An air freight terminal moves 10 ft pallets and smaller containers between fixed roller decks day and night, and lacks drivers for it. It needs a driverless roller-deck carrier that takes a unit from one deck, carries it in any direction through aisles shared with people on foot, and hands it over unaided. The load must stay put on the way, and must come off even when the battery is flat. The floor is indoors and level, with hollows of up to 10 mm. Units often arrive dripping with rain. Electrical units must be exchangeable without taking the deck's rollers out.

This is a middle-priced machine: cost counts, but standstill costs the terminal more. The maker builds special vehicles and conveyors, with cutting, forming, machining, welding and painting in house, and the usual suppliers of castings, mouldings, gears, drives and electronics.

| Target or limit | Value |
|---|---|
| Volume | 25 a year |
| Payload | 6,800 kg |
| Units | pallet 3,175 x 2,438 mm, narrow edge first; containers from 1,534 mm long |
| Deck height at the fixed decks | 508 mm, within 10 mm under load |
| Transfer speed, as the fixed decks | 0.3 m/s |
| Sideways error of a pallet at entry | up to 40 mm |
| Travel speed | at least 1.2 m/s laden, 2.5 m/s empty |
| Stopping distance | at most 4 m laden, 5.5 m empty |
| Outside size | at most 4.3 x 3.2 m |
| Empty mass | 3,300 kg |
| Charging | 48 V, from the terminal's inductive floor pads, 300 mm square, gap up to 60 mm |
| Lifting for repair | fork tines up to 200 x 80 mm, 1,600 mm between centres |
| Safety | ISO 3691-4 |

## Design

**What 508 mm leaves**

All the fixed decks stand at 508 mm, so this deck need not lift, and everything else must fit under it. Rollers of 108 mm leave 400 mm for wheels, frame, battery and controls. Three loads govern: the laden vehicle, (6,800 + 3,300) x 9.81 = 99 kN; a transfer, in which half the payload, 33.4 kN, may stand on the last roller; and a pallet that runs into its stop with ½ x 6,800 x 0.3² = 306 J.

I first consider four steered drive wheels that carry everything. Each bears 25 kN and needs a spring to follow the floor, and those springs would use up the 10 mm of deck height as the payload comes on. It also takes four traction and four steering drives. Instead, four rigidly bolted twin-wheel casters carry the load, and two steered drive wheels, diagonally opposite at 1,300 mm along and 330 mm across, are pressed down by springs. The price is that grip doesn't grow with the payload.

Each drive module has two springs of 68 N/mm, compressed by 63 mm: 8.6 kN, or about 10.4 kN at the wheel with the module's weight. It slides by 15 mm each way on two 45 mm poles. In a 10 mm hollow, less bush friction, I estimate 7.4 kN. At friction 0.3 the two wheels then hold 2 x 7.4 x 0.3 = 4.4 kN, so braking is limited to 0.4 m/s² laden and 1.2 m/s² empty. Stronger springs would help, but in a transfer the load on the end roller already takes nearly all the weight off the far casters.

A caster bears some 20 kN laden, and by estimate 35 kN when braking with the load off centre. It is rated 44 kN at 6 km/h, which sets the laden speed: 1.5 m/s, or 5.4 km/h.

**A drive that lies down**

A traction motor standing on a 300 mm wheel would reach 300 + 278 = 578 mm. So it lies along the wheel's axis, with a 20:1 planetary gearbox inside the hub, both centred in one plate that is welded under a turntable. The tyre's crown rises into a window in that turntable. Turning, the motor's end sweeps 364 mm, and the end member stands 370 mm away.

A wheel's rated 300 N m gives 2 kN, or 4 kN for both; rolling at 2 % takes 2 kN. Swinging all four casters under load takes an estimated 8 kN, and the peak of 750 N m a wheel gives 10 kN. The gearbox bears 900 N m and 30 kN radially. Turning a wheel on the spot needs about 0.6 x 10,400 x 0.1/4 = 156 N m; a 750 W servo through 200:1 gives 400. A crossed roller bearing of 210 x 380 x 40 mm carries the turntable. It turns 105° each way, which covers sideways travel and turning on the spot. The motor's cables hang in a free bow of 0.8 m: 105/0.8 = 131° of twist a metre, where the cores allow 180°.

**Rollers, guides and stops**

Twelve rollers at 317.5 mm keep at least four under the shortest container. With 5 mm walls, the end roller would see 281 MPa under half the payload, reversed at every turn. With 20 mm it sees 33,350 x 335/104,200 = 107 MPa and sags about 6.5 mm, with 12 mm of room beneath. Such a tube weighs 103 kg against 31 kg, so only the two end rollers get it. Their ends lean about 0.46°, so every roller runs on spherical bearings, which allow 0.5°. The 0.04° left must cover the webs' error, or open bearings with separate seals are needed.

Chains link each group of six to a 1.1 kW gearmotor. Its 170 N m gives 170/0.054 = 3.1 kN at the roller's face, and 54 rpm gives 0.3 m/s. The side guides stand 2,490 mm apart and flare to 2,550 mm at the ends.

A hinged stop would swing into the pallet that leans on it or out over the deck's end, so the four stops sink straight down by 70 mm, to 10 mm under the rollers' tops. Two rubber buffers of 2.5 kN/mm take the 306 J in 11 mm, with 28 kN each; I size for 30. The flap, 80 x 25 mm, then bends at about 207 MPa. The blow goes through cheeks and guide bars into the frame, and the small crank motor only lifts the stop's weight.

**Steel for 25 a year**

Patterns and press tools don't pay at this volume. The frame is S355 tube, 140 x 80 x 8 mm, with laser-cut plate. The side beams are channels 240 mm high; half the payload on each gives about 32 MPa between the casters. Two tubes of 260 x 140 x 6 mm across the frame take the forks. Seats and threads that must agree are cut after welding, and the axle seats of both beams are drilled in line. Hubs, turntables and roller heads are turned; skirts, covers and control boxes are laser-cut and, where needed, bent. Motors, gearboxes, bearings, casters, chains, buffers, battery and sensors are bought.

**Getting at things, and getting the load off**

Two 110 Ah packs and two control boxes lie on the middle floor. Packs, hatches and the boxes' units each sit under a 209 mm gap between rollers, so with one deck strip off they lift straight out. The deck gearmotors' brackets are 200 mm wide to pass that gap too: unchained and unscrewed, a gearmotor rises 115 mm with its bracket, goes 23 mm across and 120 mm inward, and lifts out. The charging receiver's 370 mm flange can't pass, so it is screwed under the floor; with its plugs pulled from above and the vehicle lifted by the forks onto stands, it comes out from below. Lids hang over the boxes' rims, and the floor has ten drains. Cables run in trays and ducts under the rollers and through grommets in the frame's walls. A locked isolator in the skirt cuts both battery circuits. A pendant, plugged in beside it, brings its own 24 V, lowers the stops and lifts the brakes when the battery is flat; the load is then pulled off.

Two laser scanners at opposite corners watch all round. Their axes stand 17 mm outside the skirts, because the light bars stand 10 mm proud in the same plane. That leaves 7 mm, and about 1 mm if bracket and skirt are each 3 mm off, so the weld jig must hold them. On the skirt's face the pendant's socket, 18 mm high, would stand 1 mm past the axis. So it sits 8 mm deeper, on a turned seat welded behind the skirt, level with the light bars. The view along its side is to be tested.

The frame is welded, tapped and painted first. Drive modules, built on the bench, casters and the charging receiver go in from below, then boxes, deck motors and scanners, stops, rollers, battery and units, covers, and the strips last. A drive wheel comes off by its own eight screws.

**Check against the brief**

- Volume: met; no piece needs a mould or press tool of its own.
- Payload: met by calculation at end rollers, with 107 MPa of the 150 or so that rolled S355 endures reversed, and, on a level floor, casters, with 35 of 44 kN; a load test must confirm it. The side beams' 32 MPa leave out their webs, which bear 16.7 kN an axle, 24 mm off; that has to be worked out first, and the webs reinforced if need be.
- Units: met. The buffers stand 3,610 mm apart for the 3,175 mm pallet.
- Deck height: 508 mm at rest. The end roller's sag uses 6.5 of the 10 mm, caster treads give a little too, and the far end may rise slightly in a transfer. Only 3.5 mm are left for the treads; their give and the far end's rise have to be worked out. To be tested.
- Transfer speed: met, 0.3 m/s.
- Sideways error: met; the mouth catches 56 mm each way.
- Travel speed: met, 1.5 m/s laden and 3 m/s empty, where the motors turn at 3,820 of 3,900 rpm.
- Stopping distance: 1.5²/0.8 plus 0.3 s of response and 0.2 m of nose is 3.5 m laden, and 4.9 m empty. The limits of 4 and 5.5 m need 3.5 and 3.7 kN of the estimated 4.4 kN of grip. Met by calculation, to be tested on a damp floor; if it grips less, the speeds must come down.
- Outside size: met, 3.87 x 2.87 m over safety edges and cameras.
- Empty mass: missed. The parts add up to about 3,620 kg, 320 over. That adds 0.8 kN to a caster, and braking, 10,420 x 0.4 = 4.2 kN laden and 3,620 x 1.2 = 4.3 kN empty, only just stays within the 4.4 kN of grip. Frame tubes and floor must get thinner, but not the side beams, whose webs hold the end rollers' overhung axles. What the tubes can spare under casters and stops has to be worked out, and the buyer asked about the rest.
- Charging: met, 48 V with a 46 mm gap. Running day and night isn't shown: laden travel takes 2 kN x 1.5 m/s = 3 kW at the wheels, charging gives 48 x 90 = 4.3 kW, and the terminal's trips and pauses have to be set against that.
- Lifting: met; the pockets are 248 x 128 mm inside, 1,600 mm apart.
- Hollows of 10 mm: met for the drive wheels, with 15 mm of travel. The casters have no springs; with one over a hollow, two may bear (102 - 21)/2 = 40.5 kN each of their 44. Braking with the load off centre may add 35 - 20 = 15, so casters for 56 kN must be found that fit; laden braking there is to be tested. The guide poles end 32 mm above the floor, lower than the skirts at 46.
- Travel in any direction: to be tested under load. The casters need some 8 kN to swing, and on a dry floor the wheels grip with about 10. If they slip, the controller must swing the casters gradually, in a curve.
- Load stays put: laden braking pushes with 6,800 x 0.4 = 2.7 kN, and each roller group's motor brake holds 5 x 55/0.054 = 5.1 kN. Sideways, a small container that doesn't reach the guides relies on friction; to be tested wet, and if it slides, side stops must be added.
- Exchange of electrical units: met but for the stop gearmotors. Battery packs, the units in the boxes and the deck gearmotors on their 200 mm brackets lift out through the 209 mm gaps between rollers; the charging receiver and the drive modules come out from below. The stop gearmotors go in before the end rollers and reach 13 mm under them. With a stop off, 87 mm are free for their 56, but whether keys reach its pins and crank has to be worked out, and the stop's drive rearranged if they don't.
- Flat-battery rescue and dripping units: provided for, to be tested.
- ISO 3691-4: to be assessed. The sides have no bumpers and depend on the scanners alone; if the assessment finds that too little, they need safety edges.
- Cost: not costed; to be done before release.

The spot I trust least is the seam between turntable and motor plate. Only 4 mm beside the tyre's window leaves no room for a fillet, so it is bevelled and welded through. As the casters swing, a plate of 25 mm would see 2 x 4,000 x 275/(158 x 25²/6) = 134 MPa of range there. Such seams last two million swings at about 80 MPa, and a wheel's brake depends on this one. So the plate is 34 mm thick at the seam, which brings it to 2 x 4,000 x 275/(158 x 34²/6) = 72 MPa, and is milled down to 25 mm under the motor. It still needs a fatigue test.

The model that follows doesn't have the thinner frame tubes and floor or the stronger casters yet. No release before they are drawn and proven, and the buyer has agreed to any mass still over.

design.py (build123d, millimetres) builds the pieces and their assembly, and ends with product, the parts list, where each made piece names the folder of its shop programs. Its other words: bodies: what moves as one, the first standing still; joins: how the copies of a body hold; joints: a tree, each at 0 in the pose drawn; stops: copies that meet at the end of a range; loops: pins that close a linkage; couples: gears, screws, belts and cables; rolls: how it runs on the floor; springs: their two ends; cables: drawn only; order: each copy with the way it comes from, and how far; show: about six seconds of the product at work; along: threaded on before the wire is fixed; carries: the load of its use; yearly: how many are made in a year; spec: the ratings, loads, sizes and flows of such a product; drives: what moves each axis; tools: tool points with their payload. Part 1 of 5:

FILE: design.py
"""Driverless roller-deck carrier for 10 ft air cargo units. X: conveying direction, Z: up. But for charger, isolator and computer, it is the same after half a turn about Z."""

import math
from functools import cache

from build123d import *


# ---------------------------------------------------------------- body and frame
LENGTH, WIDTH, HEIGHT = 3790, 2790, 570
TRANSFER, PAYLOAD = 508, 6800  # top of the rollers; kg
GROUND = 46  # room under the skirt
SEAM = 2  # between two covers
EDGE_R = 2  # corners of cut plates that a hand meets
CLEARANCE = {3: 3.4, 4: 4.5, 5: 5.5, 6: 6.6, 8: 9, 10: 11, 12: 13.5, 16: 17.5}  # screw holes
PITCH = {3: 0.5, 4: 0.7, 5: 0.8, 6: 1, 8: 1.25, 10: 1.5, 12: 1.75, 16: 2}

POCKET_X, POCKET_W, POCKET_H, POCKET_T = 800, 260, 140, 6  # fork pockets
TUBE_W, TUBE_H, TUBE_T, TUBE_R = 80, 140, 8, 16  # frame tube
FRAME_Z0 = GROUND + POCKET_H
FRAME_Z1 = FRAME_Z0 + TUBE_H
FRAME_Z = FRAME_Z0 + TUBE_H / 2
INNER = 1300  # half the clear width between the sills and between the side beams
SILL_OUT = INNER + TUBE_W
END_OUT = 1750  # outer face of the end members
END_IN = END_OUT - TUBE_W
BAY_X0 = POCKET_X + TUBE_W / 2
BAY_L, BAY_X = END_IN - BAY_X0, (END_IN + BAY_X0) / 2
RAIL_Y = 760  # caster rails
FLOOR_T, FLOOR_Z0 = 8, GROUND + TUBE_R  # floor of the middle bay
FLOOR_Z = FLOOR_Z0 + FLOOR_T
FLOOR_L = 2 * POCKET_X - POCKET_W
DRAIN_D, DRAINS = 20, [(x, y) for x in (-600, 600) for y in (-1250, -625, 0, 625, 1250)]  # what drips through the deck runs out here
BEAM_H, BEAM_W, BEAM_T = 240, 85, 10  # side beam channel
END_PLATE_T, END_TOP = 8, 470
END_PLATE_X = LENGTH / 2 - END_PLATE_T
END_BEAM_W, END_STRIP_T = 83, 6
END_FLOOR_X0, END_FLOOR_T = END_OUT - 2 * TUBE_R, 6  # it laps the end member and shuts the overhang from below
TAB_L, TAB_W, TAB_T, TAB_YS, TAB_SCREW = 50, 40, 10, (145, 655, 930, 1215), 30  # under the end strips

SKIRT_T, SKIRT_R = 6, 8
SKIRT_Y = INNER + TUBE_R + SKIRT_T  # outer faces
SKIRT_X = END_IN + TUBE_R + SKIRT_T
SKIRT_X0 = POCKET_X + POCKET_W / 2
SKIRT_BEVEL = 130  # leaves the scanner its view
SKIRT_SLOT, SKIRT_HOLE, SKIRT_SLOT_Z = (-165, 50, 12), (-505, 12), 158  # x, length, width; x, diameter: too narrow for a finger to reach the chain
GUSSET_W, GUSSET_H, GUSSET_GAP = 50, 76, 8
WIRE_HOLE, GROMMET_BORE = 16, 12  # cable ways in the frame; they pass an M8 plug
PLUG_HOLE, PLUG_BORE = 30, 24  # these pass an M12 plug
ISOLATOR_X, ISOLATOR_Z, ISOLATOR_W, ISOLATOR_DEEP, ISOLATOR_HOLE, ISOLATOR_BOLTS, ISOLATOR_POLES = 20, 122, 84, 70, 60, 68, 34  # in the far skirt
SERVICE_X, SERVICE_Z, SERVICE_THREAD, SERVICE_DEEP = 140, 115, 28, 30  # socket for the pendant, beside it
SERVICE_SINK, SERVICE_ROOM, SERVICE_SEAT = 8, 50, 66  # it sits back in the skirt, so that the scanner looks past it; diameters of the skirt's hole and of the seat behind it

# ---------------------------------------------------------------- covers and what sits in them
COVER_T, COVER_R, COVER_Z0, COVER_SEAM = 4, 5, 325, 710
GUIDE_Y, GUIDE_Z0, GUIDE_GAP = 1245, 476, 3  # the covers' inner lips guide a pallet 2438 wide
GUIDE_BAR_W, GUIDE_BAR_T, GUIDE_BAR_Z = 50, 10, 521  # passes a pallet's push from the lip to the side beam
COVER_END_L = LENGTH / 2 - COVER_SEAM - SEAM / 2
COVER_END_X = LENGTH / 2 - COVER_END_L / 2
COVER_MID_L = COVER_SEAM - SEAM / 2  # the middle cover is bent in two halves, welded and ground flush
COVER_MID_X = COVER_MID_L / 2
FLARE_L, FLARE_OUT = 90, 30  # a solid block leads a pallet in at each end of a guide
FLARE_X = LENGTH / 2 - FLARE_L
GUIDE_BAR_END_L, GUIDE_BAR_MID_L = COVER_END_L - FLARE_L - 24, 2 * COVER_MID_L - 24
COVER_SCREW_Y = INNER + 45
COVER_END_SCREWS, COVER_MID_SCREWS = (-480, 0, 480), (-290, 290)
BAND_T, BAND_R, BAND_Z0, BAND_Z1 = 3, 3, 180, 323
BAND_H, BAND_Z = BAND_Z1 - BAND_Z0, (BAND_Z0 + BAND_Z1) / 2
BAND_SEAM_X, BAND_SEAM_Y, BAND_BEVEL = 1445, 1000, 52
BAND_ROWS = (FRAME_Z - 45, FRAME_Z + 45)
BAND_SCREWS_X, BAND_SCREWS_Y = (70, 700, 1325), (70 - BAND_SEAM_Y, 0, BAND_SEAM_Y - 70)
CORNER_SCREW_X, CORNER_SCREW_Y = BAND_SEAM_X + 35, BAND_SEAM_Y + 35
CORNER_NOTCH_H, CORNER_NOTCH_L = 35, 18  # over the scanner
ESTOP_X, ESTOP_Y, ESTOP_Z = 460, -1150, 252
ESTOP_HEAD, ESTOP_RISE, ESTOP_THREAD, ESTOP_DEEP, ESTOP_ROOM = 104, 44, 30, 50, 50
RESET_X, RESET_Z, RESET_THREAD, RESET_DEEP, RESET_ROOM = 205, 297, 16, 35, 24
ANTENNA_Z, ANTENNA_D, ANTENNA_THREAD, ANTENNA_DEEP, ANTENNA_WIRE_X = 268, 52, 16, 14, 1580
PANEL_PLAY = 0.5
CAMERA_X, CAMERA_Z, CAMERA_D, CAMERA_BODY, CAMERA_DEEP, CAMERA_FLANGE, CAMERA_BOLTS = 620, 445, 104, 60, 30, 6, 44
CAMERA_HOLE, CAMERA_WIRE = CAMERA_BODY + 2, (CAMERA_X, 362)  # its cable passes the side beam at this x and z
SCANNER_OUT = 17  # the scanner's axis stands outside both skirt faces, so that it looks along them past the light bars
SCANNER_AT, SCANNER_W, SCANNER_H, SCANNER_CASE, SCANNER_EAR_T = (SKIRT_X + SCANNER_OUT, SKIRT_Y + SCANNER_OUT), 110, 106, 43, 8
SCANNER_EARS = ((-68, -20), (-20, -68))
SCANNER_WIRE_Z = 155
LEVEL_POINTS = ((-151, 7), (-91, 7), (7, -91))  # from the scanner's axis: its bracket hangs on three hollow screws, two under the sill and one under the end member
LEVEL_T, LEVEL_GAP, LEVEL_EDGE = 8, 4, 16  # they level the scan plane by 4 degrees each way
LEVEL_THREAD, LEVEL_PITCH, LEVEL_BORE, LEVEL_L, LEVEL_FLATS, LEVEL_HEAD, LEVEL_NUT = 12, 1, 7, 25, 17, 5, 6
SCANNER_Z = FRAME_Z0 - LEVEL_GAP - LEVEL_T
LAMP_L, LAMP_H, LAMP_T, LAMP_Z, LAMP_SCREWS = 350, 36, 10, 92, 326
LAMP_LENS = (296, 14, 2)  # the lens lies back between two ribs: length, height, depth
LAMP_X, LAMP_Y = 1310, 930
LAMP_WIRE = (-150, 30)  # the cable elbow, from the bar's middle
EDGE_L, EDGE_H, EDGE_OUT, EDGE_RAIL, EDGE_Z = 2600, 30, 42, 12, 450  # safety edges
EDGE_SCREWS, EDGE_WIRE_Y = (-1100, -100, 100, 1100), 1000

# ---------------------------------------------------------------- roller deck
CHAIN_PITCH, CHAIN_ROLLER, CHAIN_INSIDE, CHAIN_PLATE_T, CHAIN_PLATE_H = 15.875, 10.16, 9.65, 1.7, 14.7  # ISO 606 10B-1
TEETH, TOOTH_W, TOOTH_OD, TOOTH_TAPER = 18, 9.1, 98.3, (1.5, 6)
CHAIN_R = CHAIN_PITCH / 2 / math.sin(math.pi / TEETH)
CHAIN_SPAN = 20  # pitches from roller to roller
ROLLER_PITCH, ZONE = CHAIN_SPAN * CHAIN_PITCH, 6
ROLLER_XS = [(i + 0.5) * ROLLER_PITCH for i in range(ZONE)]
ROLLER_D, ROLLER_T, ROLLER_L = 108, 5, 2452
END_ROLLER_T, END_ROLLER_ROOM = 20, 12  # in a transfer an end roller may bear half the payload: 107 MPa, 6.5 of sag and 0.46 degrees at its bearings
ROLLER_Z = TRANSFER - ROLLER_D / 2
BEARING_BORE, BEARING_D, BEARING_W, BEARING_TRACK = 25, 52, 23, 38  # spherical roller bearings follow the tube's sag; an end roller's take 17 kN each
SEAT_D = BEARING_D - 0.02  # N7: the outer ring turns
HEAD_SPIGOT, HEAD_COLLAR, HEAD_L, HEAD_HUB, HEAD_BORE = 15, 24, 66, 72, 46  # roller heads; the collar keeps the weld's heat from teeth and bearing seat
END_HEAD_BACK = 36  # an end roller's thick seam takes more heat, so its collars reach this much further in
END_HEAD_BEVEL = END_ROLLER_T - 2  # 45 degrees, ISO 9692-1: the seam is MAG welded through onto the spigot, fills the bevel and is dressed flush
END_ROLLER_L = ROLLER_L - 2 * END_HEAD_BACK
HEAD_ROWS = (37, 60)
CHAIN_YS = [ROLLER_L / 2 + z for z in HEAD_ROWS]
AXLE_SEAT, AXLE_PLAY, AXLE_FLANGE, AXLE_FLANGE_T, AXLE_BOLTS = 30, 0.1, 70, 8, [(-25, 0), (25, 0)]  # stub axles, seated in the side beams' webs
JOURNAL_D = BEARING_BORE - 0.02  # g6: the inner ring stands still, and slides
SHIM_T, END_PLAY = 2, 0.5  # shims of 0 to 4, chosen on assembly, take up the errors of frame and tube and leave this play at each end
HEAD_GAP = INNER - ROLLER_L / 2 - HEAD_L
AXLE_SHOULDER = END_PLAY - HEAD_GAP - BEAM_T - SHIM_T
AXLE_TIP = AXLE_SHOULDER - BEARING_W - 3
WEAR_L, WEAR_W, WEAR_T, WEAR_Y, WEAR_SCREWS, WEAR_SINK = 160, 45, 15, sum(CHAIN_YS) / 2, (-50, 50), 16  # a chain's upper strand runs on this once it has worn slack
STRIP_W, STRIP_H, STRIP_T, STRIP_TOP = 200, 50, 3, 478
STRIP_SCREW_Y, STRIP_HOLE = 1220, 10  # wide holes over threads that are cut in the welded frame, from one jig for both sides
STRIP_L = 2 * (GUIDE_Y - GUIDE_GAP)  # they lift out between the covers
STRIP_XS = [i * ROLLER_PITCH for i in range(1 - ZONE, ZONE)]
STRIP_EYE_Y, STRIP_EYE = 900, 6  # threads for lifting eyes
CELL_XS, CELL_Y = [ROLLER_PITCH, (ZONE - 1) * ROLLER_PITCH], -245
CELL_D, CELL_THREAD, CELL_DEEP = 50, 30, 55
BRACKET_L, BRACKET_W, BRACKET_H, BRACKET_T = 180, 100, 50, 8  # angles under the strips
DECK_SLANT = 55  # the gearmotor lies one chain span from the first roller
DECK_X = ROLLER_XS[0] + ROLLER_PITCH * math.cos(math.radians(DECK_SLANT))
DECK_Z = ROLLER_Z - ROLLER_PITCH * math.sin(math.radians(DECK_SLANT))
DECK_FACE, DECK_D, DECK_L, DECK_PILOT, DECK_BOLTS, DECK_SHAFT, DECK_SHAFT_L = 1220, 140, 390, 80, 60, 30, 50
DECK_KEY, DECK_SOCKET = (8, 18.3), 270  # key width and top; the socket behind the face
STAND_T, STAND_R, STAND_W, STAND_FOOT, STAND_TOP = 10, 15, 200, 190, 80  # motor bracket; it lifts out between two rollers
STAND_SCREWS, STAND_SLOT = [(x, y) for x in (-80, 80) for y in (-45, -115)], 16  # beside the gearbox, where a key reaches them
STAND_PAD_W, STAND_PAD_T = 175, 20
STAND_Z = FLOOR_Z + STAND_PAD_T

# ---------------------------------------------------------------- plate stops, raised; each sinks straight down in its guides
STOP_Y, STOP_W, STOP_TOP, STOP_STROKE = 400, 400, 568, 70  # lowered, it lies 10 under the rollers' tops
STOP_FORCE = 30000  # N on each: two buffers take the payload's 310 J, at 0.3 m/s, in 11 mm
BUFFER_X, BUFFER_Z, BUFFER_L, BUFFER_H, BUFFER_T, BUFFER_PLATE, BUFFER_BASE, BUFFER_SCREWS = 1805, 525, 300, 40, 40, 5, 350, (-163, 163)
FLAP_T, FLAP_H = 25, 80
FLAP_X, FLAP_TOP = BUFFER_X + BUFFER_T, BUFFER_Z + BUFFER_H / 2
CHEEK_W, CHEEK_T, CHEEK_PEAK = 50, 20, 10
CHEEK_Z = FRAME_Z1 + END_FLOOR_T + STOP_STROKE  # lowered, the cheeks stand on the end floor
SLIDE_T, SLIDE_W, SLIDE_TOP, SLIDE_PLAY, STOP_GAP = 12, 20, 495, 1, 2  # guide bars before and behind each cheek
SLIDE_L = SLIDE_TOP - FRAME_Z1 - END_FLOOR_T
CHEEK_X = END_PLATE_X - SLIDE_T - SLIDE_PLAY - CHEEK_W / 2
LUG_T, LUG_Y, LUG_ARM, LUG_TOE = 25, STOP_W / 2 + STOP_GAP, ROLLER_Z - ROLLER_D / 2 - END_ROLLER_ROOM, 24  # the arm reaches under the end roller to the end member
CRANK_X, CRANK_Z, CRANK_R, CRANK_W, CRANK_T, CRANK_GAP = 1815, 371, 40, 26, 12, 1  # raised, the crank stands at its top dead centre
LINK_L, LINK_W, LINK_T, LINK_EYE = 75, 20, 10, 8.1  # plate at its upper limit still leaves 1 of end play on the crank pin
CRANK_REACH = CRANK_R + LINK_L - STOP_STROKE
CRANK_STROKE = math.floor(100 * math.degrees(math.acos((CRANK_R ** 2 + CRANK_REACH ** 2 - LINK_L ** 2) / (2 * CRANK_R * CRANK_REACH)))) / 100
EAR_W, EAR_T = 22, 12
PIN_D, CRANK_PIN_L, FLAP_PIN_L = 8, 12, 16  # ISO 7379 shoulder screws; the longer one lets the flap float sideways
MOTOR_LUG_T, MOTOR_LUG_W = 10, 64
STOP_MOTOR_Y, STOP_MOTOR_D, STOP_MOTOR_L, STOP_MOTOR_PILOT, STOP_MOTOR_BOLTS, STOP_SHAFT, STOP_KEY = -38, 56, 170, 24, 22.5, 12, (4, 7.8)
CRANK_FACE = MOTOR_LUG_T + CRANK_GAP + CRANK_T  # from the gearmotor's face

# ---------------------------------------------------------------- casters
CASTER_X, CASTER_Y, CASTER_TRAIL = 1300, 1045, 105  # laden, 8 kN swing all four round on a dry floor, where the wheels grip with 10; on a damp one both fall alike
CASTER_D, CASTER_W, CASTER_CROWN, CASTER_TRACK, CASTER_AXLE = 250, 110, 5, 60, 50  # 44 kN at 6 km/h; laden, at 5.4 km/h, one bears 20 kN, and 35 braking with the load off centre
CASTER_TOP_L, CASTER_TOP_W, CASTER_TOP_T = 260, 360, 20
CASTER_BOLTS = [(x, y) for x in (-105, 105) for y in (-155, 155)]  # outside the fork's legs, where a key reaches them
PAD_L, PAD_T, PAD_Y0 = CASTER_TOP_L + 100, 20, RAIL_Y - 10

# ---------------------------------------------------------------- drive modules, from the steering axis; the motor points along +y
DRIVE_X, DRIVE_Y = 1300, 330
STEER, TRAVEL = 105, 15  # each way, to the stops; the controller steers 100
WHEEL_D, WHEEL_W, RIM_D, RIM_BORE, WEB_T, WHEEL_PILOT, WHEEL_BOLTS = 300, 100, 240, 220, 18, 60, 47.5
WHEEL_Z = WHEEL_D / 2
TYRE_PRESS = 0.24
BUSH_PRESS = 0.06  # wrapped bushes, over their H7 seats
PLATE_T = 25  # mount plate, wall, foot and fork plate
FORK_Y, FORK_W, FORK_BORE, FORK_BOLTS, FORK_NOTCH = 60, 208, 130, 90, (50, 24)
FORK_ROOT = 3  # root face between two bevels of 45 degrees, ISO 9692-1: the seam to the turntable is MAG welded through from both sides, and its toes are dressed
FORK_EDGE, FORK_EAR = 34, 60  # the plate's thickness at that seam, which then sees 72 MPa of range, not 134; it begins this far over the wheel's axis, round the motor's flange
FORK_RISE, FORK_BEVEL = FORK_EDGE - PLATE_T, (FORK_EDGE - FORK_ROOT) / 2
MOTOR_D, MOTOR_FLANGE, MOTOR_FLANGE_T, MOTOR_L, MOTOR_SHAFT, MOTOR_KEY = 160, 204, 14, 200, 24, (8, 15.3)
BRAKE_D, BRAKE_L, ENCODER_D, ENCODER_L = 148, 50, 58, 28
TERMINAL_Y, TERMINAL_L, TERMINAL_W, TERMINAL_TOP, TERMINAL_Z = 185, 85, 70, 275, 263
WHEEL_RATIO, GEARBOX_D = 20, 166
RING_BORE, RING_D, RING_H, RING_TRACK, RING_Z, RING_SINK, RING_SINK_D = 210, 380, 40, 297, 305, 13, 20  # crossed roller bearing
RING_HOLES, RING_HOLE_D, RING_INNER_R, RING_OUTER_R, RING_START = 16, 14, 120, 175, 11.25  # as the RU297
PILOT_H, PILOT_PLAY, PIN_PLAY, REGISTER_PLAY = 4, 0.2, 0.04, 0.12
REGISTER_R = (FORK_BORE - REGISTER_PLAY) / 2  # spigots of gearbox and motor
TABLE_D, TABLE_T, WINDOW, WINDOW_R, WINDOW_Y, WIRE_WAY = 280, 30, (180, 122), 20, -5, (46, 98)
TABLE_Z = RING_Z - TABLE_T
FORK_TOP = TABLE_Z - WHEEL_Z
DOWEL_D, DOWEL_L, DOWEL_DEEP, DOWEL_Z = 12, 40, 26, 292  # in the turntable's rim; the mount plate's bore keeps it in, and a sector in that bore stops it
SECTOR_R, SECTOR_RELIEF = 143, 2
GUARD_D, GUARD_T, GUARD_NOTCH_Y, GUARD_THREAD = 200, 2, 55, 10  # keeps the motor cables off the tyre
GUARD_SCREWS, GUARD_TIES, HOLDER_SCREWS = [(-52, 72), (52, 72)], [(-28, 38), (28, 38)], [(-20, -82), (20, -82)]
HOLDER_W, HOLDER_T, HOLDER_R, HOLDER_BACK, HOLDER_LEG, HOLDER_NOSE, HOLDER_TOP, HOLDER_HOLE = 60, 3, 3, -92, -34, 24, 364, 32  # grips the motor cables on the steering axis
HOLDER_Z = RING_Z + PILOT_H + GUARD_T
HOSE_D, HOSE_Z = 25, 444  # their sleeve, and its height where it hangs free
CLAMP_Y, CLAMP_L, CLAMP_W, CLAMP_H, CLAMP_GRIP, CLAMP_SCREWS = 1080, 50, 30, 36, 30, (-16.5, 16.5)  # DIN 3015 group 3, on the caster pad
MODULE, GEAR_TEETH, IDLER_TEETH, PINION_TEETH, GEAR_W, BACKLASH = 4, 80, 32, 20, 25, 0.2
GEAR_LIFT, GEAR_BORE = 2, 170
GEAR_Z = RING_Z + RING_H + GEAR_LIFT
IDLER_Y = -MODULE * (GEAR_TEETH + IDLER_TEETH) / 2
PINION_Y = IDLER_Y - MODULE * (IDLER_TEETH + PINION_TEETH) / 2
IDLER_PIN, IDLER_BUSH, IDLER_FOOT, IDLER_SINK, IDLER_PLAY, CAP_T, PINION_CAP_D = 30, 34, 50, 6, 0.2, 5, 36
SERVO_W, SERVO_L, SERVO_PILOT, SERVO_BOLTS, SERVO_SHAFT, SERVO_KEY, SERVO_SOCKET_Z = 90, 228, 70, 50, 22, (6, 13.8), 125
MOUNT_R, MOUNT_BORE, MOUNT_SEAT, MOUNT_BACK, TONGUE_W, TONGUE_END = 215, 312, 5, -312, 136, -400
MOUNT_Z1 = RING_Z + MOUNT_SEAT
MOUNT_Z0 = MOUNT_Z1 - PLATE_T
MOUNT_CLAMPS = [(x, y) for x in (-195, 195) for y in (-120, -290)] + [(-35, 201), (35, 201)]  # holes for the milling fixture
POST_L, POST_STUD, POSTS = 65, 10, [(s * x, y) for x, y in ((150, 137), (62, -300)) for s in (-1, 1)]
GEAR_COVER_T, GEAR_COVER_TONGUE, GEAR_COVER_EYE, GEAR_COVER_BORE = 2, (150, -385), 80, 68  # keeps dirt and cables off the teeth
GEAR_COVER_Z = MOUNT_Z1 + POST_L
WALL_Y, WALL_W = -190, 380
FOOT_Z, FOOT_W, FOOT_FRONT, FOOT_NOTCH = 50, 400, -180, (110, -272)
FOOT_CLAMPS = [(x, y) for x in (-182, 182) for y in (-235, -295)]  # holes for the milling fixture
POLE_X, POLE_Y, POLE_D, POLE_PLAY, POLE_BUSH, POLE_BUSH_L = 130, -265, 45, 0.06, 50, 20  # hard chrome takes half the play
WIPER_D, WIPER_T, WIPER_SEAT, POLE_OVER = 52, 4, PLATE_T - POLE_BUSH_L, 3  # a wiper outside each bush; the pole stays in it over the whole travel
POLE_Z = FOOT_Z - TRAVEL - POLE_OVER
POLE_NECK, POLE_NECK_W = 41, 12.5  # the set screw's tip stands in it
POLE_L = MOUNT_Z1 + TRAVEL + POLE_OVER - POLE_Z
BLOCK_W, BLOCK_T, BLOCK_NOSE, BLOCK_STEP, BLOCK_BACK, BLOCK_H = 100, 50, 42, -62, -155, 100  # y from the pole
BLOCK_Z = MOUNT_Z0 - TRAVEL - BLOCK_T
BLOCK_BOLTS, BLOCK_THREAD = [(x, z) for x in (-26, 26) for z in (25, 75)], 38
SLEEVE_D, SLEEVE_BORE, SLEEVE_SEAT = 57, 46, 8
SLEEVE_L = BLOCK_Z - TRAVEL - FOOT_Z - PLATE_T
# 68 N/mm and 4.3 kN as fitted: a wheel bears 10.4 kN, 8.5 against the bushes' friction and 7.4 in a hollow of 10. Stronger springs would lift the far casters in a transfer.
SPRING_D, SPRING_WIRE, SPRING_COILS, SPRING_FREE = 90, 12, 6.5, 200
SPRING_Z = FOOT_Z + PLATE_T + SLEEVE_SEAT
SPRING_L = BLOCK_Z - SPRING_Z
SPINE_T, SPINE_SEAT, SPINE_Y = 40, 3, DRIVE_Y + POLE_Y + BLOCK_BACK  # both pole blocks lie in one milled seat, under its ledge

# ---------------------------------------------------------------- battery and controls
# Each battery pack, lid and unit lies under a gap between two rollers, and lifts straight out once that gap's strip is off.
BATTERY_L, BATTERY_W, BATTERY_H, BATTERY_FOOT_W, BATTERY_FOOT_T = 200, 570, 260, 630, 8  # two packs in parallel
BATTERY_SCREWS = [(x, y) for x in (-70, 70) for y in (-301, 301)]
BATTERY_SOCKETS = {  # sunk in the side toward the vehicle's end (1) or middle (-1); y and z
    "minus": (1, 160, 180), "data": (1, 200, 120), "charge plus": (1, -200, 110), "charge minus": (1, -160, 110), "charge data": (1, -120, 110),
    "plus": (-1, 200, 228), "link plus": (-1, 0, 180), "link minus": (-1, 0, 140), "link data": (-1, 0, 100),
}
BATTERY_SOCKET_D, BATTERY_SOCKET_DEEP = 30, 10
BATTERY_EYES = [(0, -250), (0, 250)]  # M10 for lifting eyes
CHARGER_AT, CHARGER_W, CHARGER_FLANGE, CHARGER_FLANGE_T, CHARGER_BOLTS, CHARGER_H = (-317, 1050), 300, 370, 8, 340, 70
CHARGER_Z = FLOOR_Z0 - CHARGER_FLANGE_T  # its flange is screwed under the floor, as it can't pass between the rollers
BOX_Y, BOX_L, BOX_W, BOX_H, BOX_T, BOX_R, BOX_LIP = 575, 900, 470, 150, 2, 2, 10
BOX_Z = FLOOR_Z + BOX_T
CLINCH_HOLE = 5.4  # self-clinching nuts M4
HATCH_XS, HATCH_L, HATCH_W, HATCH_R = (-ROLLER_PITCH, 0, ROLLER_PITCH), 156, BOX_W - 20, 6  # three hatches in each box
GASKET_W, GASKET_H, GASKET_LAND = 10, 6, 2
LID_L, LID_GAP, LID_POST_D, LID_DRIP = 202, 4, 7.1, 16  # a lid stops on self-clinching standoffs, with its gasket squeezed by a third
LID_HOLES = [(x, y) for x in (-95, 95) for y in (-200, 0, 200)]
LID_SCREWS = [(hatch + x, y) for hatch in HATCH_XS for x, y in LID_HOLES]
ENTRY_Y, ENTRY_W, ENTRY_H, ENTRY_Z, ENTRY_T, ENTRY_SCREWS = 590, 332, 24, 180, 10, [(y, z) for y in (-150, 150) for z in (-20, 20)]
UNIT_BASE_T, UNIT_EAR, SOCKET_H = 4, 14, 8
UNITS = {  # middle in the box, then its size along x, y and z
    "Fuse": ((HATCH_XS[2] + 50, -150), (40, 110, 36)),
    "Contactor": ((HATCH_XS[2] - 40, -165), (66, 80, 66)),
    "Computer": ((HATCH_XS[2] - 20, 25), (110, 170, 50)),
    "Traction inverter": ((HATCH_XS[1], -107), (150, 200, 56)),
    "Safety controller": ((HATCH_XS[1] + 20, 117), (110, 180, 55)),
    "Rescue relays": ((HATCH_XS[1] - 57, 117), (36, 180, 45)),
    "Steering drive": ((HATCH_XS[0], -160), (150, 90, 45)),
    "Branch fuse": ((HATCH_XS[0], -65), (70, 30, 36)),
    "Deck drive": ((HATCH_XS[0], 30), (150, 90, 45)),
    "Converter": ((HATCH_XS[0], 160), (150, 90, 45)),
}
BOARD_AT, BOARD_L, BOARD_W, BOARD_T, BOARD_STANDOFF, BOARD_CORNER, BOARD_HOLE = (HATCH_XS[2] - 10, 175), 120, 80, 1.6, 10, 3, 3.2
BOARD_HOLES = [(x, y) for x in (-55, 0, 55) for y in (-35, 35)]
BOARD_TERMINALS = {"supply": (-40, 31), "bus": (-18, 31), "stop 1": (-27, -31), "stop 2": (27, -31), "lamps": (28, 31), "enable": (50, -7)}
TRAY_Y, TRAY_W, TRAY_H, TRAY_T = 655, 180, 22, 2
TRAY_X0 = POCKET_X - TUBE_W / 2
TRAY_L = END_FLOOR_X0 - SEAM - TRAY_X0
TRAY_SCREWS = [(POCKET_X, TRAY_Y - 76), (END_FLOOR_X0 - 16, TRAY_Y + 76)]
TRAY_SLOT = 8  # the screws' slots take up the frame's error
TRAY_NOTCH, TRAY_TIES = (116, 66), (-330, -80, 170)  # the way out into the duct; slots for cable ties
DUCT_W, DUCT_H, DUCT_T, DUCT_Y0, DUCT_Y1, DUCT_XS = 50, 25, 2, -1220, 555, (720, 1635)  # on the fork pocket, and across the wheel bay
LANES = {  # through the entry plate: y and cable diameter
    "battery plus": (436, 13), "battery minus": (456, 13), "link": (474, 7), "reset": (488, 5), "side stop": (502, 6), "near cell": (516, 5),
    "steering": (534, 15), "battery data": (550, 6), "service": (564, 9), "scan data": (579, 6),
    "U": (594, 10), "V": (607, 10), "W": (620, 10), "wheel signals": (633, 8), "far cell": (645, 5), "end stop": (656, 6),
    "antenna": (667, 5), "stop 1": (678, 6), "stop 2": (689, 6), "edge": (700, 5), "scanner": (711, 6), "lamps": (722, 5), "camera": (733, 6), "deck": (747, 15),
}

# ---------------------------------------------------------------- the load: an IATA AKE (LD3) container
LOAD_X, LOAD_L, LOAD_BASE, LOAD_WING, LOAD_H, LOAD_KNEE, LOAD_RIM = -940, 1534, 1562, 445, 1626, 511, 90
LOAD_POST, LOAD_RECESS, LOAD_WALL, LOAD_DOOR_SPLIT = 60, 6, 1, 960
LOAD_RIVET_D, LOAD_RIVET_H, LOAD_RIVET_EDGE, LOAD_GROOVE, LOAD_GROOVE_Z = 10, 2, 45, 12, 35
LOAD_SEAM, LOAD_SEAM_EDGE = 4, 30

UP = (Align.CENTER, Align.CENTER, Align.MIN)
DOWN = (Align.CENTER, Align.CENTER, Align.MAX)
X, Y, Z = Vector(1, 0, 0), Vector(0, 1, 0), Vector(0, 0, 1)


def spot(at, z=Z, x=None):
    """A place whose z axis points along z."""
    return Location(Plane(at, x_dir=x or (Y if abs(Vector(z).X) > 0.5 else X), z_dir=z))


def polar(radius, count, start=0.0):
    return [(radius * math.cos(math.radians(start + 360 * i / count)), radius * math.sin(math.radians(start + 360 * i / count))) for i in range(count)]


def square(side):
    return [(x * side / 2, y * side / 2) for x in (-1, 1) for y in (-1, 1)]


def unit_screws(name):
    (x, y), (length, width, _) = UNITS[name]
    columns = (-length / 2 + 10, length / 2 - 10) if name == "Traction inverter" else (0,)
    return [(x + column, y + s * (width + UNIT_EAR) / 2) for s in (-1, 1) for column in columns]


UNIT_SCREWS = [p for name in UNITS for p in unit_screws(name)]
STANDOFFS = [(BOARD_AT[0] + x, BOARD_AT[1] + y) for x, y in BOARD_HOLES]
COVER_SCREWS_X = [COVER_END_X + x for x in COVER_END_SCREWS] + [COVER_MID_X + x for x in COVER_MID_SCREWS]
SKIRT_LONG_L, SKIRT_SHORT_L = SKIRT_X - SKIRT_X0, SKIRT_X - SKIRT_BEVEL - SKIRT_X0
END_SKIRT_Y0, END_SKIRT_Y1 = SKIRT_T - SKIRT_Y, SKIRT_Y - SKIRT_BEVEL - SKIRT_T
END_STRIP_MID, END_STRIP_OUT = STOP_Y - LUG_Y - LUG_T - SEAM / 2, STOP_Y + LUG_Y + LUG_T + SEAM / 2  # where they meet the lugs


# ================================================================ shapes that several pieces share
def half_section(points):
    """The face that is revolved about Z, through (radius, z) points."""
    with BuildSketch(Plane.XZ) as section:
        with BuildLine():
            Polyline(*points, close=True)
        make_face()
    return section.sketch


def revolved(points):
    with BuildPart() as piece:
        revolve(half_section(points), axis=Axis.Z)
    return piece.part


def folded(path, thickness, radius, plane=Plane.XY):
    """The section of bent sheet that lies to the left of path, with that inside radius."""
    points = [Vector(p) for p in path]
    left = [Z.cross((b - a).normalized()) for a, b in zip(points, points[1:])]
    other = [p + (a + b) * thickness / (1 + a.dot(b)) for p, a, b in zip(points, left[:1] + left, left + left[-1:])]
    with BuildSketch(plane) as section:
        with BuildLine():
            Polyline(*points, *other[::-1], close=True)
        make_face()
        for p, q, a, b in zip(points[1:], other[1:], left, left[1:]):
            inside, outside = (q, p) if a.cross(b).Z > 0 else (p, q)
            fillet(section.vertices().sort_by_distance(inside)[0], radius)
            fillet(section.vertices().sort_by_distance(outside)[0], radius + thickness)
    return section.sketch


def bores(places, d, depth):
    """Holes that go in along -z of each place."""
    return [place * Solid.make_cylinder(d / 2, depth, Plane.XY.offset(-depth)) for place in places]


def blind(places, d, depth):
    """Tapped holes with that much thread; the core drill goes three pitches deeper and ends in its point."""
    core, end = (d - PITCH[d]) / 2, -depth - 3 * PITCH[d]
    hole = revolved([(0, 0), (d / 2, 0), (d / 2, -depth), (core, -depth), (core, end), (0, end - 0.6 * core)])
    return [place * hole for place in places]


def box_tube(width, height, length, wall=TUBE_T):
    with BuildPart() as tube:
        with BuildSketch(Plane.YZ):
            RectangleRounded(width, height, TUBE_R)
            RectangleRounded(width - 2 * wall, height - 2 * wall, TUBE_R - wall, mode=Mode.SUBTRACT)
        extrude(amount=length / 2, both=True)
    return tube.part


def channel(width, height, wall, length):
    with BuildPart() as bar:
        Box(length, width, height, align=UP)
        with Locations((0, 0, wall)):
            Box(length, width - 2 * wall, height, align=UP, mode=Mode.SUBTRACT)
    return bar.part


def flat_bar(length, width, thickness):
    with BuildPart() as bar:
        Box(length, width, thickness)
    return bar.part


def plate(length, width, thickness, holes=(), corner=0):
    """A rectangle about the origin, with holes (diameter, points)."""
    with BuildPart() as sheet:
        with BuildSketch():
            RectangleRounded(length, width, corner) if corner else Rectangle(length, width)
            for d, points in holes:
                with Locations(*points):
                    Circle(d / 2, mode=Mode.SUBTRACT)
        extrude(amount=thickness)
    return sheet.part


def keyed(d, key, play=0.0):
    """The section of a shaft with its key along +x, or of the bore that takes them."""
    with BuildSketch() as section:
        Circle(d / 2)
        Rectangle(key[1] - play, key[0], align=(Align.MIN, Align.CENTER))
    return section.sketch


# ================================================================ welded frame
def tube_face(x, z, side=-1):
    """A place on the outer (-1) or inner (1) face of a frame tube."""
    return spot((x, side * TUBE_W / 2, z - FRAME_Z), side * Y)


@cache
def make_sill():
    with BuildPart() as sill:
        add(box_tube(TUBE_W, TUBE_H, 2 * END_OUT))
        for s in (-1, 1):  # mitres behind the band's bevelled corners
            split(bisect_by=Plane((s * END_IN, -TUBE_W / 2, 0), z_dir=(-s, 1, 0)))
        screws = [tube_face(s * x, z) for s in (-1, 1) for x in (*BAND_SCREWS_X, CORNER_SCREW_X) for z in BAND_ROWS]
        screws += [spot((-SCANNER_AT[0] - x, INNER + TUBE_W / 2 - SCANNER_AT[1] - y, -TUBE_H / 2), -Z) for x, y in LEVEL_POINTS[:2]]
        add(bores(screws, 6, TUBE_T), mode=Mode.SUBTRACT)
        add(bores([tube_face(ESTOP_X, ESTOP_Z)], ESTOP_ROOM, TUBE_T), mode=Mode.SUBTRACT)
        add(bores([tube_face(RESET_X, RESET_Z)], RESET_ROOM, TUBE_T), mode=Mode.SUBTRACT)
        add(bores([tube_face(ESTOP_X, ESTOP_Z, 1)], PLUG_HOLE, TUBE_T), mode=Mode.SUBTRACT)
        add(bores([tube_face(RESET_X, RESET_Z, 1), tube_face(ANTENNA_WIRE_X, ANTENNA_Z, 1)], WIRE_HOLE, TUBE_T), mode=Mode.SUBTRACT)
    return sill.part


@cache
def make_end_member():
    with BuildPart() as member:
        add(box_tube(TUBE_W, TUBE_H, 2 * INNER))
        screws = [tube_face(y, z) for y in (*BAND_SCREWS_Y, -CORNER_SCREW_Y, CORNER_SCREW_Y) for z in BAND_ROWS]
        screws += [spot((SCANNER_AT[1] + y, END_IN + TUBE_W / 2 - SCANNER_AT[0] - x, -TUBE_H / 2), -Z) for x, y in LEVEL_POINTS[2:]]
        screws.append(spot((TRAY_SCREWS[1][1], END_IN + TUBE_W / 2 - TRAY_SCREWS[1][0], TUBE_H / 2)))
        add(bores(screws, 6, TUBE_T), mode=Mode.SUBTRACT)
        add(bores([tube_face(ESTOP_Y, ESTOP_Z)], ESTOP_ROOM, TUBE_T), mode=Mode.SUBTRACT)
        add(bores([tube_face(ESTOP_Y, ESTOP_Z, 1)], PLUG_HOLE, TUBE_T), mode=Mode.SUBTRACT)
    return member.part


@cache
def make_cross_member():
    with BuildPart() as member:
        add(box_tube(TUBE_W, TUBE_H, 2 * INNER))
        add(bores([spot((TRAY_SCREWS[0][1], 0, TUBE_H / 2))], 6, TUBE_T), mode=Mode.SUBTRACT)
    return member.part


@cache
def make_fork_pocket():
    return box_tube(POCKET_W, POCKET_H, 2 * SKIRT_Y, POCKET_T)


@cache
def make_caster_rail():
    return box_tube(TUBE_W, TUBE_H, BAY_L)


@cache
def make_drive_beam():
    with BuildPart() as beam:
        Box(BAY_L, SPINE_T, TUBE_H)
        with Locations((0, SPINE_T / 2, BLOCK_Z + BLOCK_H - FRAME_Z)):
            Box(BAY_L, 2 * SPINE_SEAT, TUBE_H, align=DOWN, mode=Mode.SUBTRACT)
        places = [spot((DRIVE_X - BAY_X + s * POLE_X + x, -SPINE_T / 2, BLOCK_Z + z - FRAME_Z), -Y) for s in (-1, 1) for x, z in BLOCK_BOLTS]
        add(bores(places, CLEARANCE[16], SPINE_T), mode=Mode.SUBTRACT)
    return beam.part


@cache
def make_caster_pad():
    middle = (PAD_Y0 + INNER) / 2
    return plate(PAD_L, INNER - PAD_Y0, PAD_T, [(16, [(x, y + CASTER_Y - middle) for x, y in CASTER_BOLTS]), (6, [(x, CLAMP_Y - middle) for x in CLAMP_SCREWS])])


@cache
def make_motor_pad():
    return plate(STAND_W, STAND_PAD_W, STAND_PAD_T, [(12, [(x, y + STAND_FOOT - STAND_PAD_W / 2) for x, y in STAND_SCREWS])])


@cache
def make_cable_duct():
    return channel(DUCT_W, DUCT_H, DUCT_T, DUCT_Y1 - DUCT_Y0)


@cache
def make_floor():
    def twice(points, x0, y0):
        return [(s * (x0 + x), s * (y0 + y)) for s in (1, -1) for x, y in points]

    holes = [
        (8, twice(BATTERY_SCREWS, ROLLER_PITCH, 0) + [(CHARGER_AT[0] + x, CHARGER_AT[1] + y) for x, y in square(CHARGER_BOLTS)]),
        (5, twice(UNIT_SCREWS, 0, BOX_Y)),
        (3, twice(STANDOFFS, 0, BOX_Y)),
        (DRAIN_D, DRAINS),
    ]
    with BuildPart() as floor:
        add(plate(FLOOR_L, 2 * (SKIRT_Y - SKIRT_T), FLOOR_T, holes))
        with BuildSketch():  # window for the charging coil
            with Locations(CHARGER_AT):
                RectangleRounded(CHARGER_W + 4, CHARGER_W + 4, 20)
        extrude(amount=FLOOR_T, mode=Mode.SUBTRACT)
    return floor.part


@cache
def make_side_beam():
    """The web lies on z = 0, the upper flange at -y."""
    middle = FRAME_Z1 + BEAM_H / 2
    with BuildPart() as beam:
        add(channel(BEAM_H, BEAM_W, BEAM_T, 2 * END_PLATE_X))
        axles = [spot((s * x, middle - ROLLER_Z, 0), -Z) for s in (-1, 1) for x in ROLLER_XS]
        add(bores(axles, AXLE_SEAT, BEAM_T), mode=Mode.SUBTRACT)
        add(bores([axle * Pos(x, y) for axle in axles for x, y in AXLE_BOLTS], 8, BEAM_T), mode=Mode.SUBTRACT)
        add(bores([spot((CAMERA_WIRE[0], middle - CAMERA_WIRE[1], 0), -Z)], PLUG_HOLE, BEAM_T), mode=Mode.SUBTRACT)
        add(bores([spot((s * x, -BEAM_H / 2, COVER_SCREW_Y - INNER), -Y) for s in (-1, 1) for x in COVER_SCREWS_X], 8, BEAM_T), mode=Mode.SUBTRACT)
    return beam.part


@cache
def make_strip_bracket():
    with BuildPart() as bracket:
        with BuildSketch(Plane.YZ):
            Polygon((0, 0), (BRACKET_W, 0), (BRACKET_W, BRACKET_T), (BRACKET_T, BRACKET_T), (BRACKET_T, BRACKET_H), (0, BRACKET_H), align=None)
        extrude(amount=BRACKET_L / 2, both=True)
        add(bores([spot((0, INNER - STRIP_SCREW_Y, 0), -Z)], 8, BRACKET_T), mode=Mode.SUBTRACT)
        add(bores([spot((x, INNER - WEAR_Y, 0), -Z) for x in WEAR_SCREWS], 6, BRACKET_T), mode=Mode.SUBTRACT)
    return bracket.part


@cache
def make_end_plate():
    """Its ears close the side beams, and it rises behind each stop's guides."""
    low, high, out = END_TOP - FRAME_Z1, BEAM_H - 1, WIDTH / 2 - COVER_T - 1
    with BuildPart() as end:
        with BuildSketch() as outline:
            Polygon((-out, 0), (out, 0), (out, high), (INNER, high), (INNER, low), (-INNER, low), (-INNER, high), (-out, high), align=None)
            fillet(outline.vertices().group_by(Axis.Y)[-1], COVER_R)
            with Locations((-STOP_Y, 0), (STOP_Y, 0)):
                Rectangle(2 * (LUG_Y + LUG_T), SLIDE_TOP - FRAME_Z1, align=(Align.CENTER, Align.MIN))
            with Locations(*[(y, EDGE_Z - FRAME_Z1) for y in EDGE_SCREWS]):
                Circle(CLEARANCE[8] / 2, mode=Mode.SUBTRACT)
            with Locations((EDGE_WIRE_Y, EDGE_Z - FRAME_Z1)):
                Circle(WIRE_HOLE / 2, mode=Mode.SUBTRACT)
        extrude(amount=END_PLATE_T)
    return end.part


@cache
def make_end_floor():
    return plate(2 * INNER, END_PLATE_X - END_FLOOR_X0, END_FLOOR_T)


@cache
def make_guide_flare():
    """It lies against the side beam on y = 0, and narrows toward the deck's end at +x."""
    with BuildPart() as flare:
        with BuildSketch():
            Polygon((-FLARE_L / 2, 0), (-FLARE_L / 2, GUIDE_Y - INNER), (FLARE_L / 2, GUIDE_Y + FLARE_OUT - INNER), (FLARE_L / 2, 0), align=None)
        extrude(amount=(HEIGHT - END_TOP) / 2, both=True)
    return flare.part


@cache
def make_strip_tab():
    return plate(TAB_L, TAB_W, TAB_T, [(8, [(TAB_L / 2 - TAB_SCREW, 0)])])


def end_strip(y0, y1):
    """It lies against the end plate at x = 0, with half its thickness above z = 0."""
    with BuildPart() as strip:
        with BuildSketch(Plane.XY.offset(-END_STRIP_T / 2)):
            with Locations((0, y0)):
                Rectangle(END_BEAM_W, y1 - y0, align=(Align.MAX, Align.MIN))
            with Locations(*[(-TAB_SCREW, s * y) for s in (-1, 1) for y in TAB_YS if y0 < s * y < y1]):
                Circle(CLEARANCE[8] / 2, mode=Mode.SUBTRACT)
        extrude(amount=END_STRIP_T)
    return strip.part


@cache
def make_middle_end_strip():
    return end_strip(-END_STRIP_MID, END_STRIP_MID)


@cache
def make_outer_end_strip():
    return end_strip(END_STRIP_OUT, STRIP_L / 2)


@cache
def make_stop_lug():
    """It carries a cheek's guide bars, and its arm takes the load's blow to the end member. The origin is at the end plate's foot."""
    toe, step, front = END_IN + TUBE_R - END_PLATE_X, END_FLOOR_X0 - END_PLATE_X, -END_BEAM_W
    arm, top = LUG_ARM - FRAME_Z1, SLIDE_TOP - FRAME_Z1
    with BuildPart() as lug:
        with BuildSketch() as outline:
            Polygon((toe, 0), (step, 0), (step, END_FLOOR_T), (0, END_FLOOR_T), (0, top), (front, top), (front, arm), (step, arm), (toe, LUG_TOE), align=None)
            fillet(outline.vertices().sort_by_distance((front, top))[0], 6)
            fillet(outline.vertices().sort_by_distance((front, arm))[0], 20)
        extrude(amount=LUG_T)
    return lug.part


@cache
def make_stop_guide():
    return flat_bar(SLIDE_L, SLIDE_W, SLIDE_T)


@cache
def make_motor_lug():
    with BuildPart() as lug:
        with BuildSketch():
            Circle(MOTOR_LUG_W / 2)
            Rectangle(MOTOR_LUG_W, CRANK_Z - FRAME_Z1 - END_FLOOR_T, align=(Align.CENTER, Align.MAX))
            Circle(STOP_MOTOR_PILOT / 2, mode=Mode.SUBTRACT)
        extrude(amount=MOTOR_LUG_T)
        with Locations((0, 0, MOTOR_LUG_T)):
            with PolarLocations(STOP_MOTOR_BOLTS, 4, 45):
                CounterSinkHole(CLEARANCE[5] / 2, 5.6, counter_sink_angle=90)
    return lug.part


def lamp_holes(x):
    """Screws and cable way of a light bar whose middle lies at x in a skirt."""
    z = LAMP_Z - GROUND - POCKET_H / 2
    return [(5, [(x - LAMP_SCREWS / 2, z), (x + LAMP_SCREWS / 2, z)]), (WIRE_HOLE, [(x + LAMP_WIRE[0], z + LAMP_WIRE[1])])]

@cache
def make_middle_skirt():
    z = SKIRT_SLOT_Z - GROUND - POCKET_H / 2
    with BuildPart() as skirt:
        add(plate(FLOOR_L, POCKET_H, SKIRT_T, [(SKIRT_HOLE[1], [(SKIRT_HOLE[0], z)])]))
        with BuildSketch():
            with Locations((SKIRT_SLOT[0], z)):
                SlotOverall(*SKIRT_SLOT[1:])
        extrude(amount=SKIRT_T, mode=Mode.SUBTRACT)
    return skirt.part


@cache
def make_switch_skirt():
    """The middle skirt of the far side; its x runs against the vehicle's."""
    isolator, service = (Pos(-x, z - GROUND - POCKET_H / 2, SKIRT_T) for x, z in ((ISOLATOR_X, ISOLATOR_Z), (SERVICE_X, SERVICE_Z)))
    with BuildPart() as skirt:
        add(make_middle_skirt())
        with Locations(isolator):
            Hole(ISOLATOR_HOLE / 2)
            with Locations(*square(ISOLATOR_BOLTS)):
                Hole(CLEARANCE[5] / 2)
        with Locations(service):
            Hole(SERVICE_ROOM / 2)
    return skirt.part


@cache
def make_service_seat():
    """The socket bears on z = 0, and the rim is welded to the skirt's back."""
    bore, room, rim, lip = (SERVICE_THREAD + PANEL_PLAY) / 2, SERVICE_ROOM / 2, SERVICE_SEAT / 2, SERVICE_SINK - SKIRT_T
    return revolved([(bore, -SKIRT_T), (rim, -SKIRT_T), (rim, lip), (room, lip), (room, 0), (bore, 0)])


@cache
def make_long_skirt():
    return plate(SKIRT_LONG_L, POCKET_H, SKIRT_T, lamp_holes(LAMP_X - SKIRT_X0 - SKIRT_LONG_L / 2))


@cache
def make_end_skirt():
    middle = (END_SKIRT_Y0 + END_SKIRT_Y1) / 2
    return plate(END_SKIRT_Y1 - END_SKIRT_Y0, POCKET_H, SKIRT_T, lamp_holes(-LAMP_Y - middle) + lamp_holes(LAMP_Y - middle))


@cache
def make_scanner_skirt():
    """Its outer face lies on y = 0, and it turns away behind the scanner at x = 0."""
    with BuildPart() as skirt:
        extrude(folded([(SKIRT_BEVEL, -SKIRT_BEVEL), (0, 0), (-SKIRT_SHORT_L, 0)], SKIRT_T, SKIRT_R), amount=POCKET_H / 2, both=True)
        for d, points in lamp_holes(SKIRT_X - SKIRT_BEVEL - LAMP_X):
            add(bores([spot((-x, 0, z), Y) for x, z in points], d, SKIRT_T), mode=Mode.SUBTRACT)
        add(bores([spot((SKIRT_BEVEL / 2, -SKIRT_BEVEL / 2, SCANNER_WIRE_Z - GROUND - POCKET_H / 2), X + Y, Z)], PLUG_HOLE, SKIRT_T), mode=Mode.SUBTRACT)
    return skirt.part


@cache
def make_pocket_gusset():
    with BuildPart() as gusset:
        with BuildSketch():
            Polygon((0, 0), (0, -GUSSET_H), (SKIRT_T, -GUSSET_H), (GUSSET_W, -SKIRT_T), (GUSSET_W, 0), align=None)
        extrude(amount=SKIRT_T)
    return gusset.part


@cache
def make_scanner_bracket():
    """The scanner's axis is at the origin; the slanting edge clears the skirt's bevel."""
    (far, y), _, (x, near) = LEVEL_POINTS
    with BuildPart() as bracket:
        with BuildSketch() as outline:
            Polygon((far - LEVEL_EDGE, y + LEVEL_EDGE), (far - LEVEL_EDGE, y - LEVEL_EDGE), (far + LEVEL_EDGE / 2, y - LEVEL_EDGE), (far + y - near + LEVEL_EDGE / 2, near - LEVEL_EDGE),
                    (x + LEVEL_EDGE, near - LEVEL_EDGE), (x + LEVEL_EDGE, y + LEVEL_EDGE), align=None)
            fillet(outline.vertices(), 8)
            for d, places in ((LEVEL_THREAD, LEVEL_POINTS), (6, SCANNER_EARS)):
                with Locations(*places):
                    Circle(d / 2, mode=Mode.SUBTRACT)
        extrude(amount=LEVEL_T)
    return bracket.part


# ================================================================ covers
def cover_rollers(middle, length):
    return [x - middle for x in ROLLER_XS if abs(x - middle) < length / 2 + ROLLER_D / 2]


def side_cover(middle, length, screws, hand):
    """The top lies on z = 0 and the outer face on y = 0. hand: 1 at the right end of the far side, -1 at its left end."""
    reach = WIDTH / 2 - GUIDE_Y
    with BuildPart() as cover:
        path = [(0, COVER_Z0 - HEIGHT), (0, 0), (-reach, 0), (-reach, GUIDE_Z0 - HEIGHT)]
        extrude(folded(path, COVER_T, COVER_R, Plane.YZ), amount=length / 2, both=True)
        add(bores([spot((hand * x, -reach, ROLLER_Z - HEIGHT), -Y) for x in cover_rollers(middle, length)], ROLLER_D + 2 * GUIDE_GAP, COVER_T), mode=Mode.SUBTRACT)
        add(bores([spot((x, COVER_SCREW_Y - WIDTH / 2, 0)) for x in screws], CLEARANCE[8], COVER_T), mode=Mode.SUBTRACT)
    return cover.part


def end_cover(hand):
    with BuildPart() as cover:
        add(side_cover(COVER_END_X, COVER_END_L, COVER_END_SCREWS, hand))
        with Locations((hand * COVER_END_L / 2, GUIDE_Y - WIDTH / 2)):  # round the flare
            Box(2 * FLARE_L + SEAM, 2 * (INNER - GUIDE_Y) + SEAM, HEIGHT, mode=Mode.SUBTRACT)
    return cover.part


@cache
def make_right_cover():
    return end_cover(1)


@cache
def make_left_cover():
    return end_cover(-1)


@cache
def make_middle_cover():
    return side_cover(COVER_MID_X, COVER_MID_L, COVER_MID_SCREWS, -1)


@cache
def make_camera_cover():
    x, z = CAMERA_X - COVER_MID_X, CAMERA_Z - HEIGHT
    with BuildPart() as cover:
        add(side_cover(COVER_MID_X, COVER_MID_L, COVER_MID_SCREWS, 1))
        add(bores([spot((x, 0, z), Y)], CAMERA_HOLE, COVER_T), mode=Mode.SUBTRACT)
        add(bores([spot((x + u, 0, z + v), Y) for u, v in polar(CAMERA_BOLTS, 3, 90)], 4, COVER_T), mode=Mode.SUBTRACT)
    return cover.part


@cache
def make_end_guide_bar():
    return flat_bar(GUIDE_BAR_END_L, GUIDE_BAR_W, GUIDE_BAR_T)


@cache
def make_middle_guide_bar():
    return flat_bar(GUIDE_BAR_MID_L, GUIDE_BAR_W, GUIDE_BAR_T)


def band_screws(xs):
    return (CLEARANCE[6], [(x, z - BAND_Z) for x in xs for z in BAND_ROWS])


def half_band(side):
    """The band to the right (1) or left (-1) of the middle seam."""
    return plate(BAND_SEAM_X - SEAM, BAND_H, BAND_T, [band_screws(side * (x - BAND_SEAM_X / 2) for x in BAND_SCREWS_X)], EDGE_R)


@cache
def make_side_band():
    return half_band(-1)


@cache
def make_button_band():
    with BuildPart() as band:
        add(half_band(1))
        for x, z, d in ((ESTOP_X, ESTOP_Z, ESTOP_THREAD), (RESET_X, RESET_Z, RESET_THREAD)):
            with Locations((x - BAND_SEAM_X / 2, z - BAND_Z, BAND_T)):
                Hole((d + PANEL_PLAY) / 2)
    return band.part


@cache
def make_end_band():
    return plate(2 * BAND_SEAM_Y - SEAM, BAND_H, BAND_T, [band_screws(BAND_SCREWS_Y)], EDGE_R)


CORNER_X, CORNER_Y = END_OUT + BAND_T, SILL_OUT + BAND_T
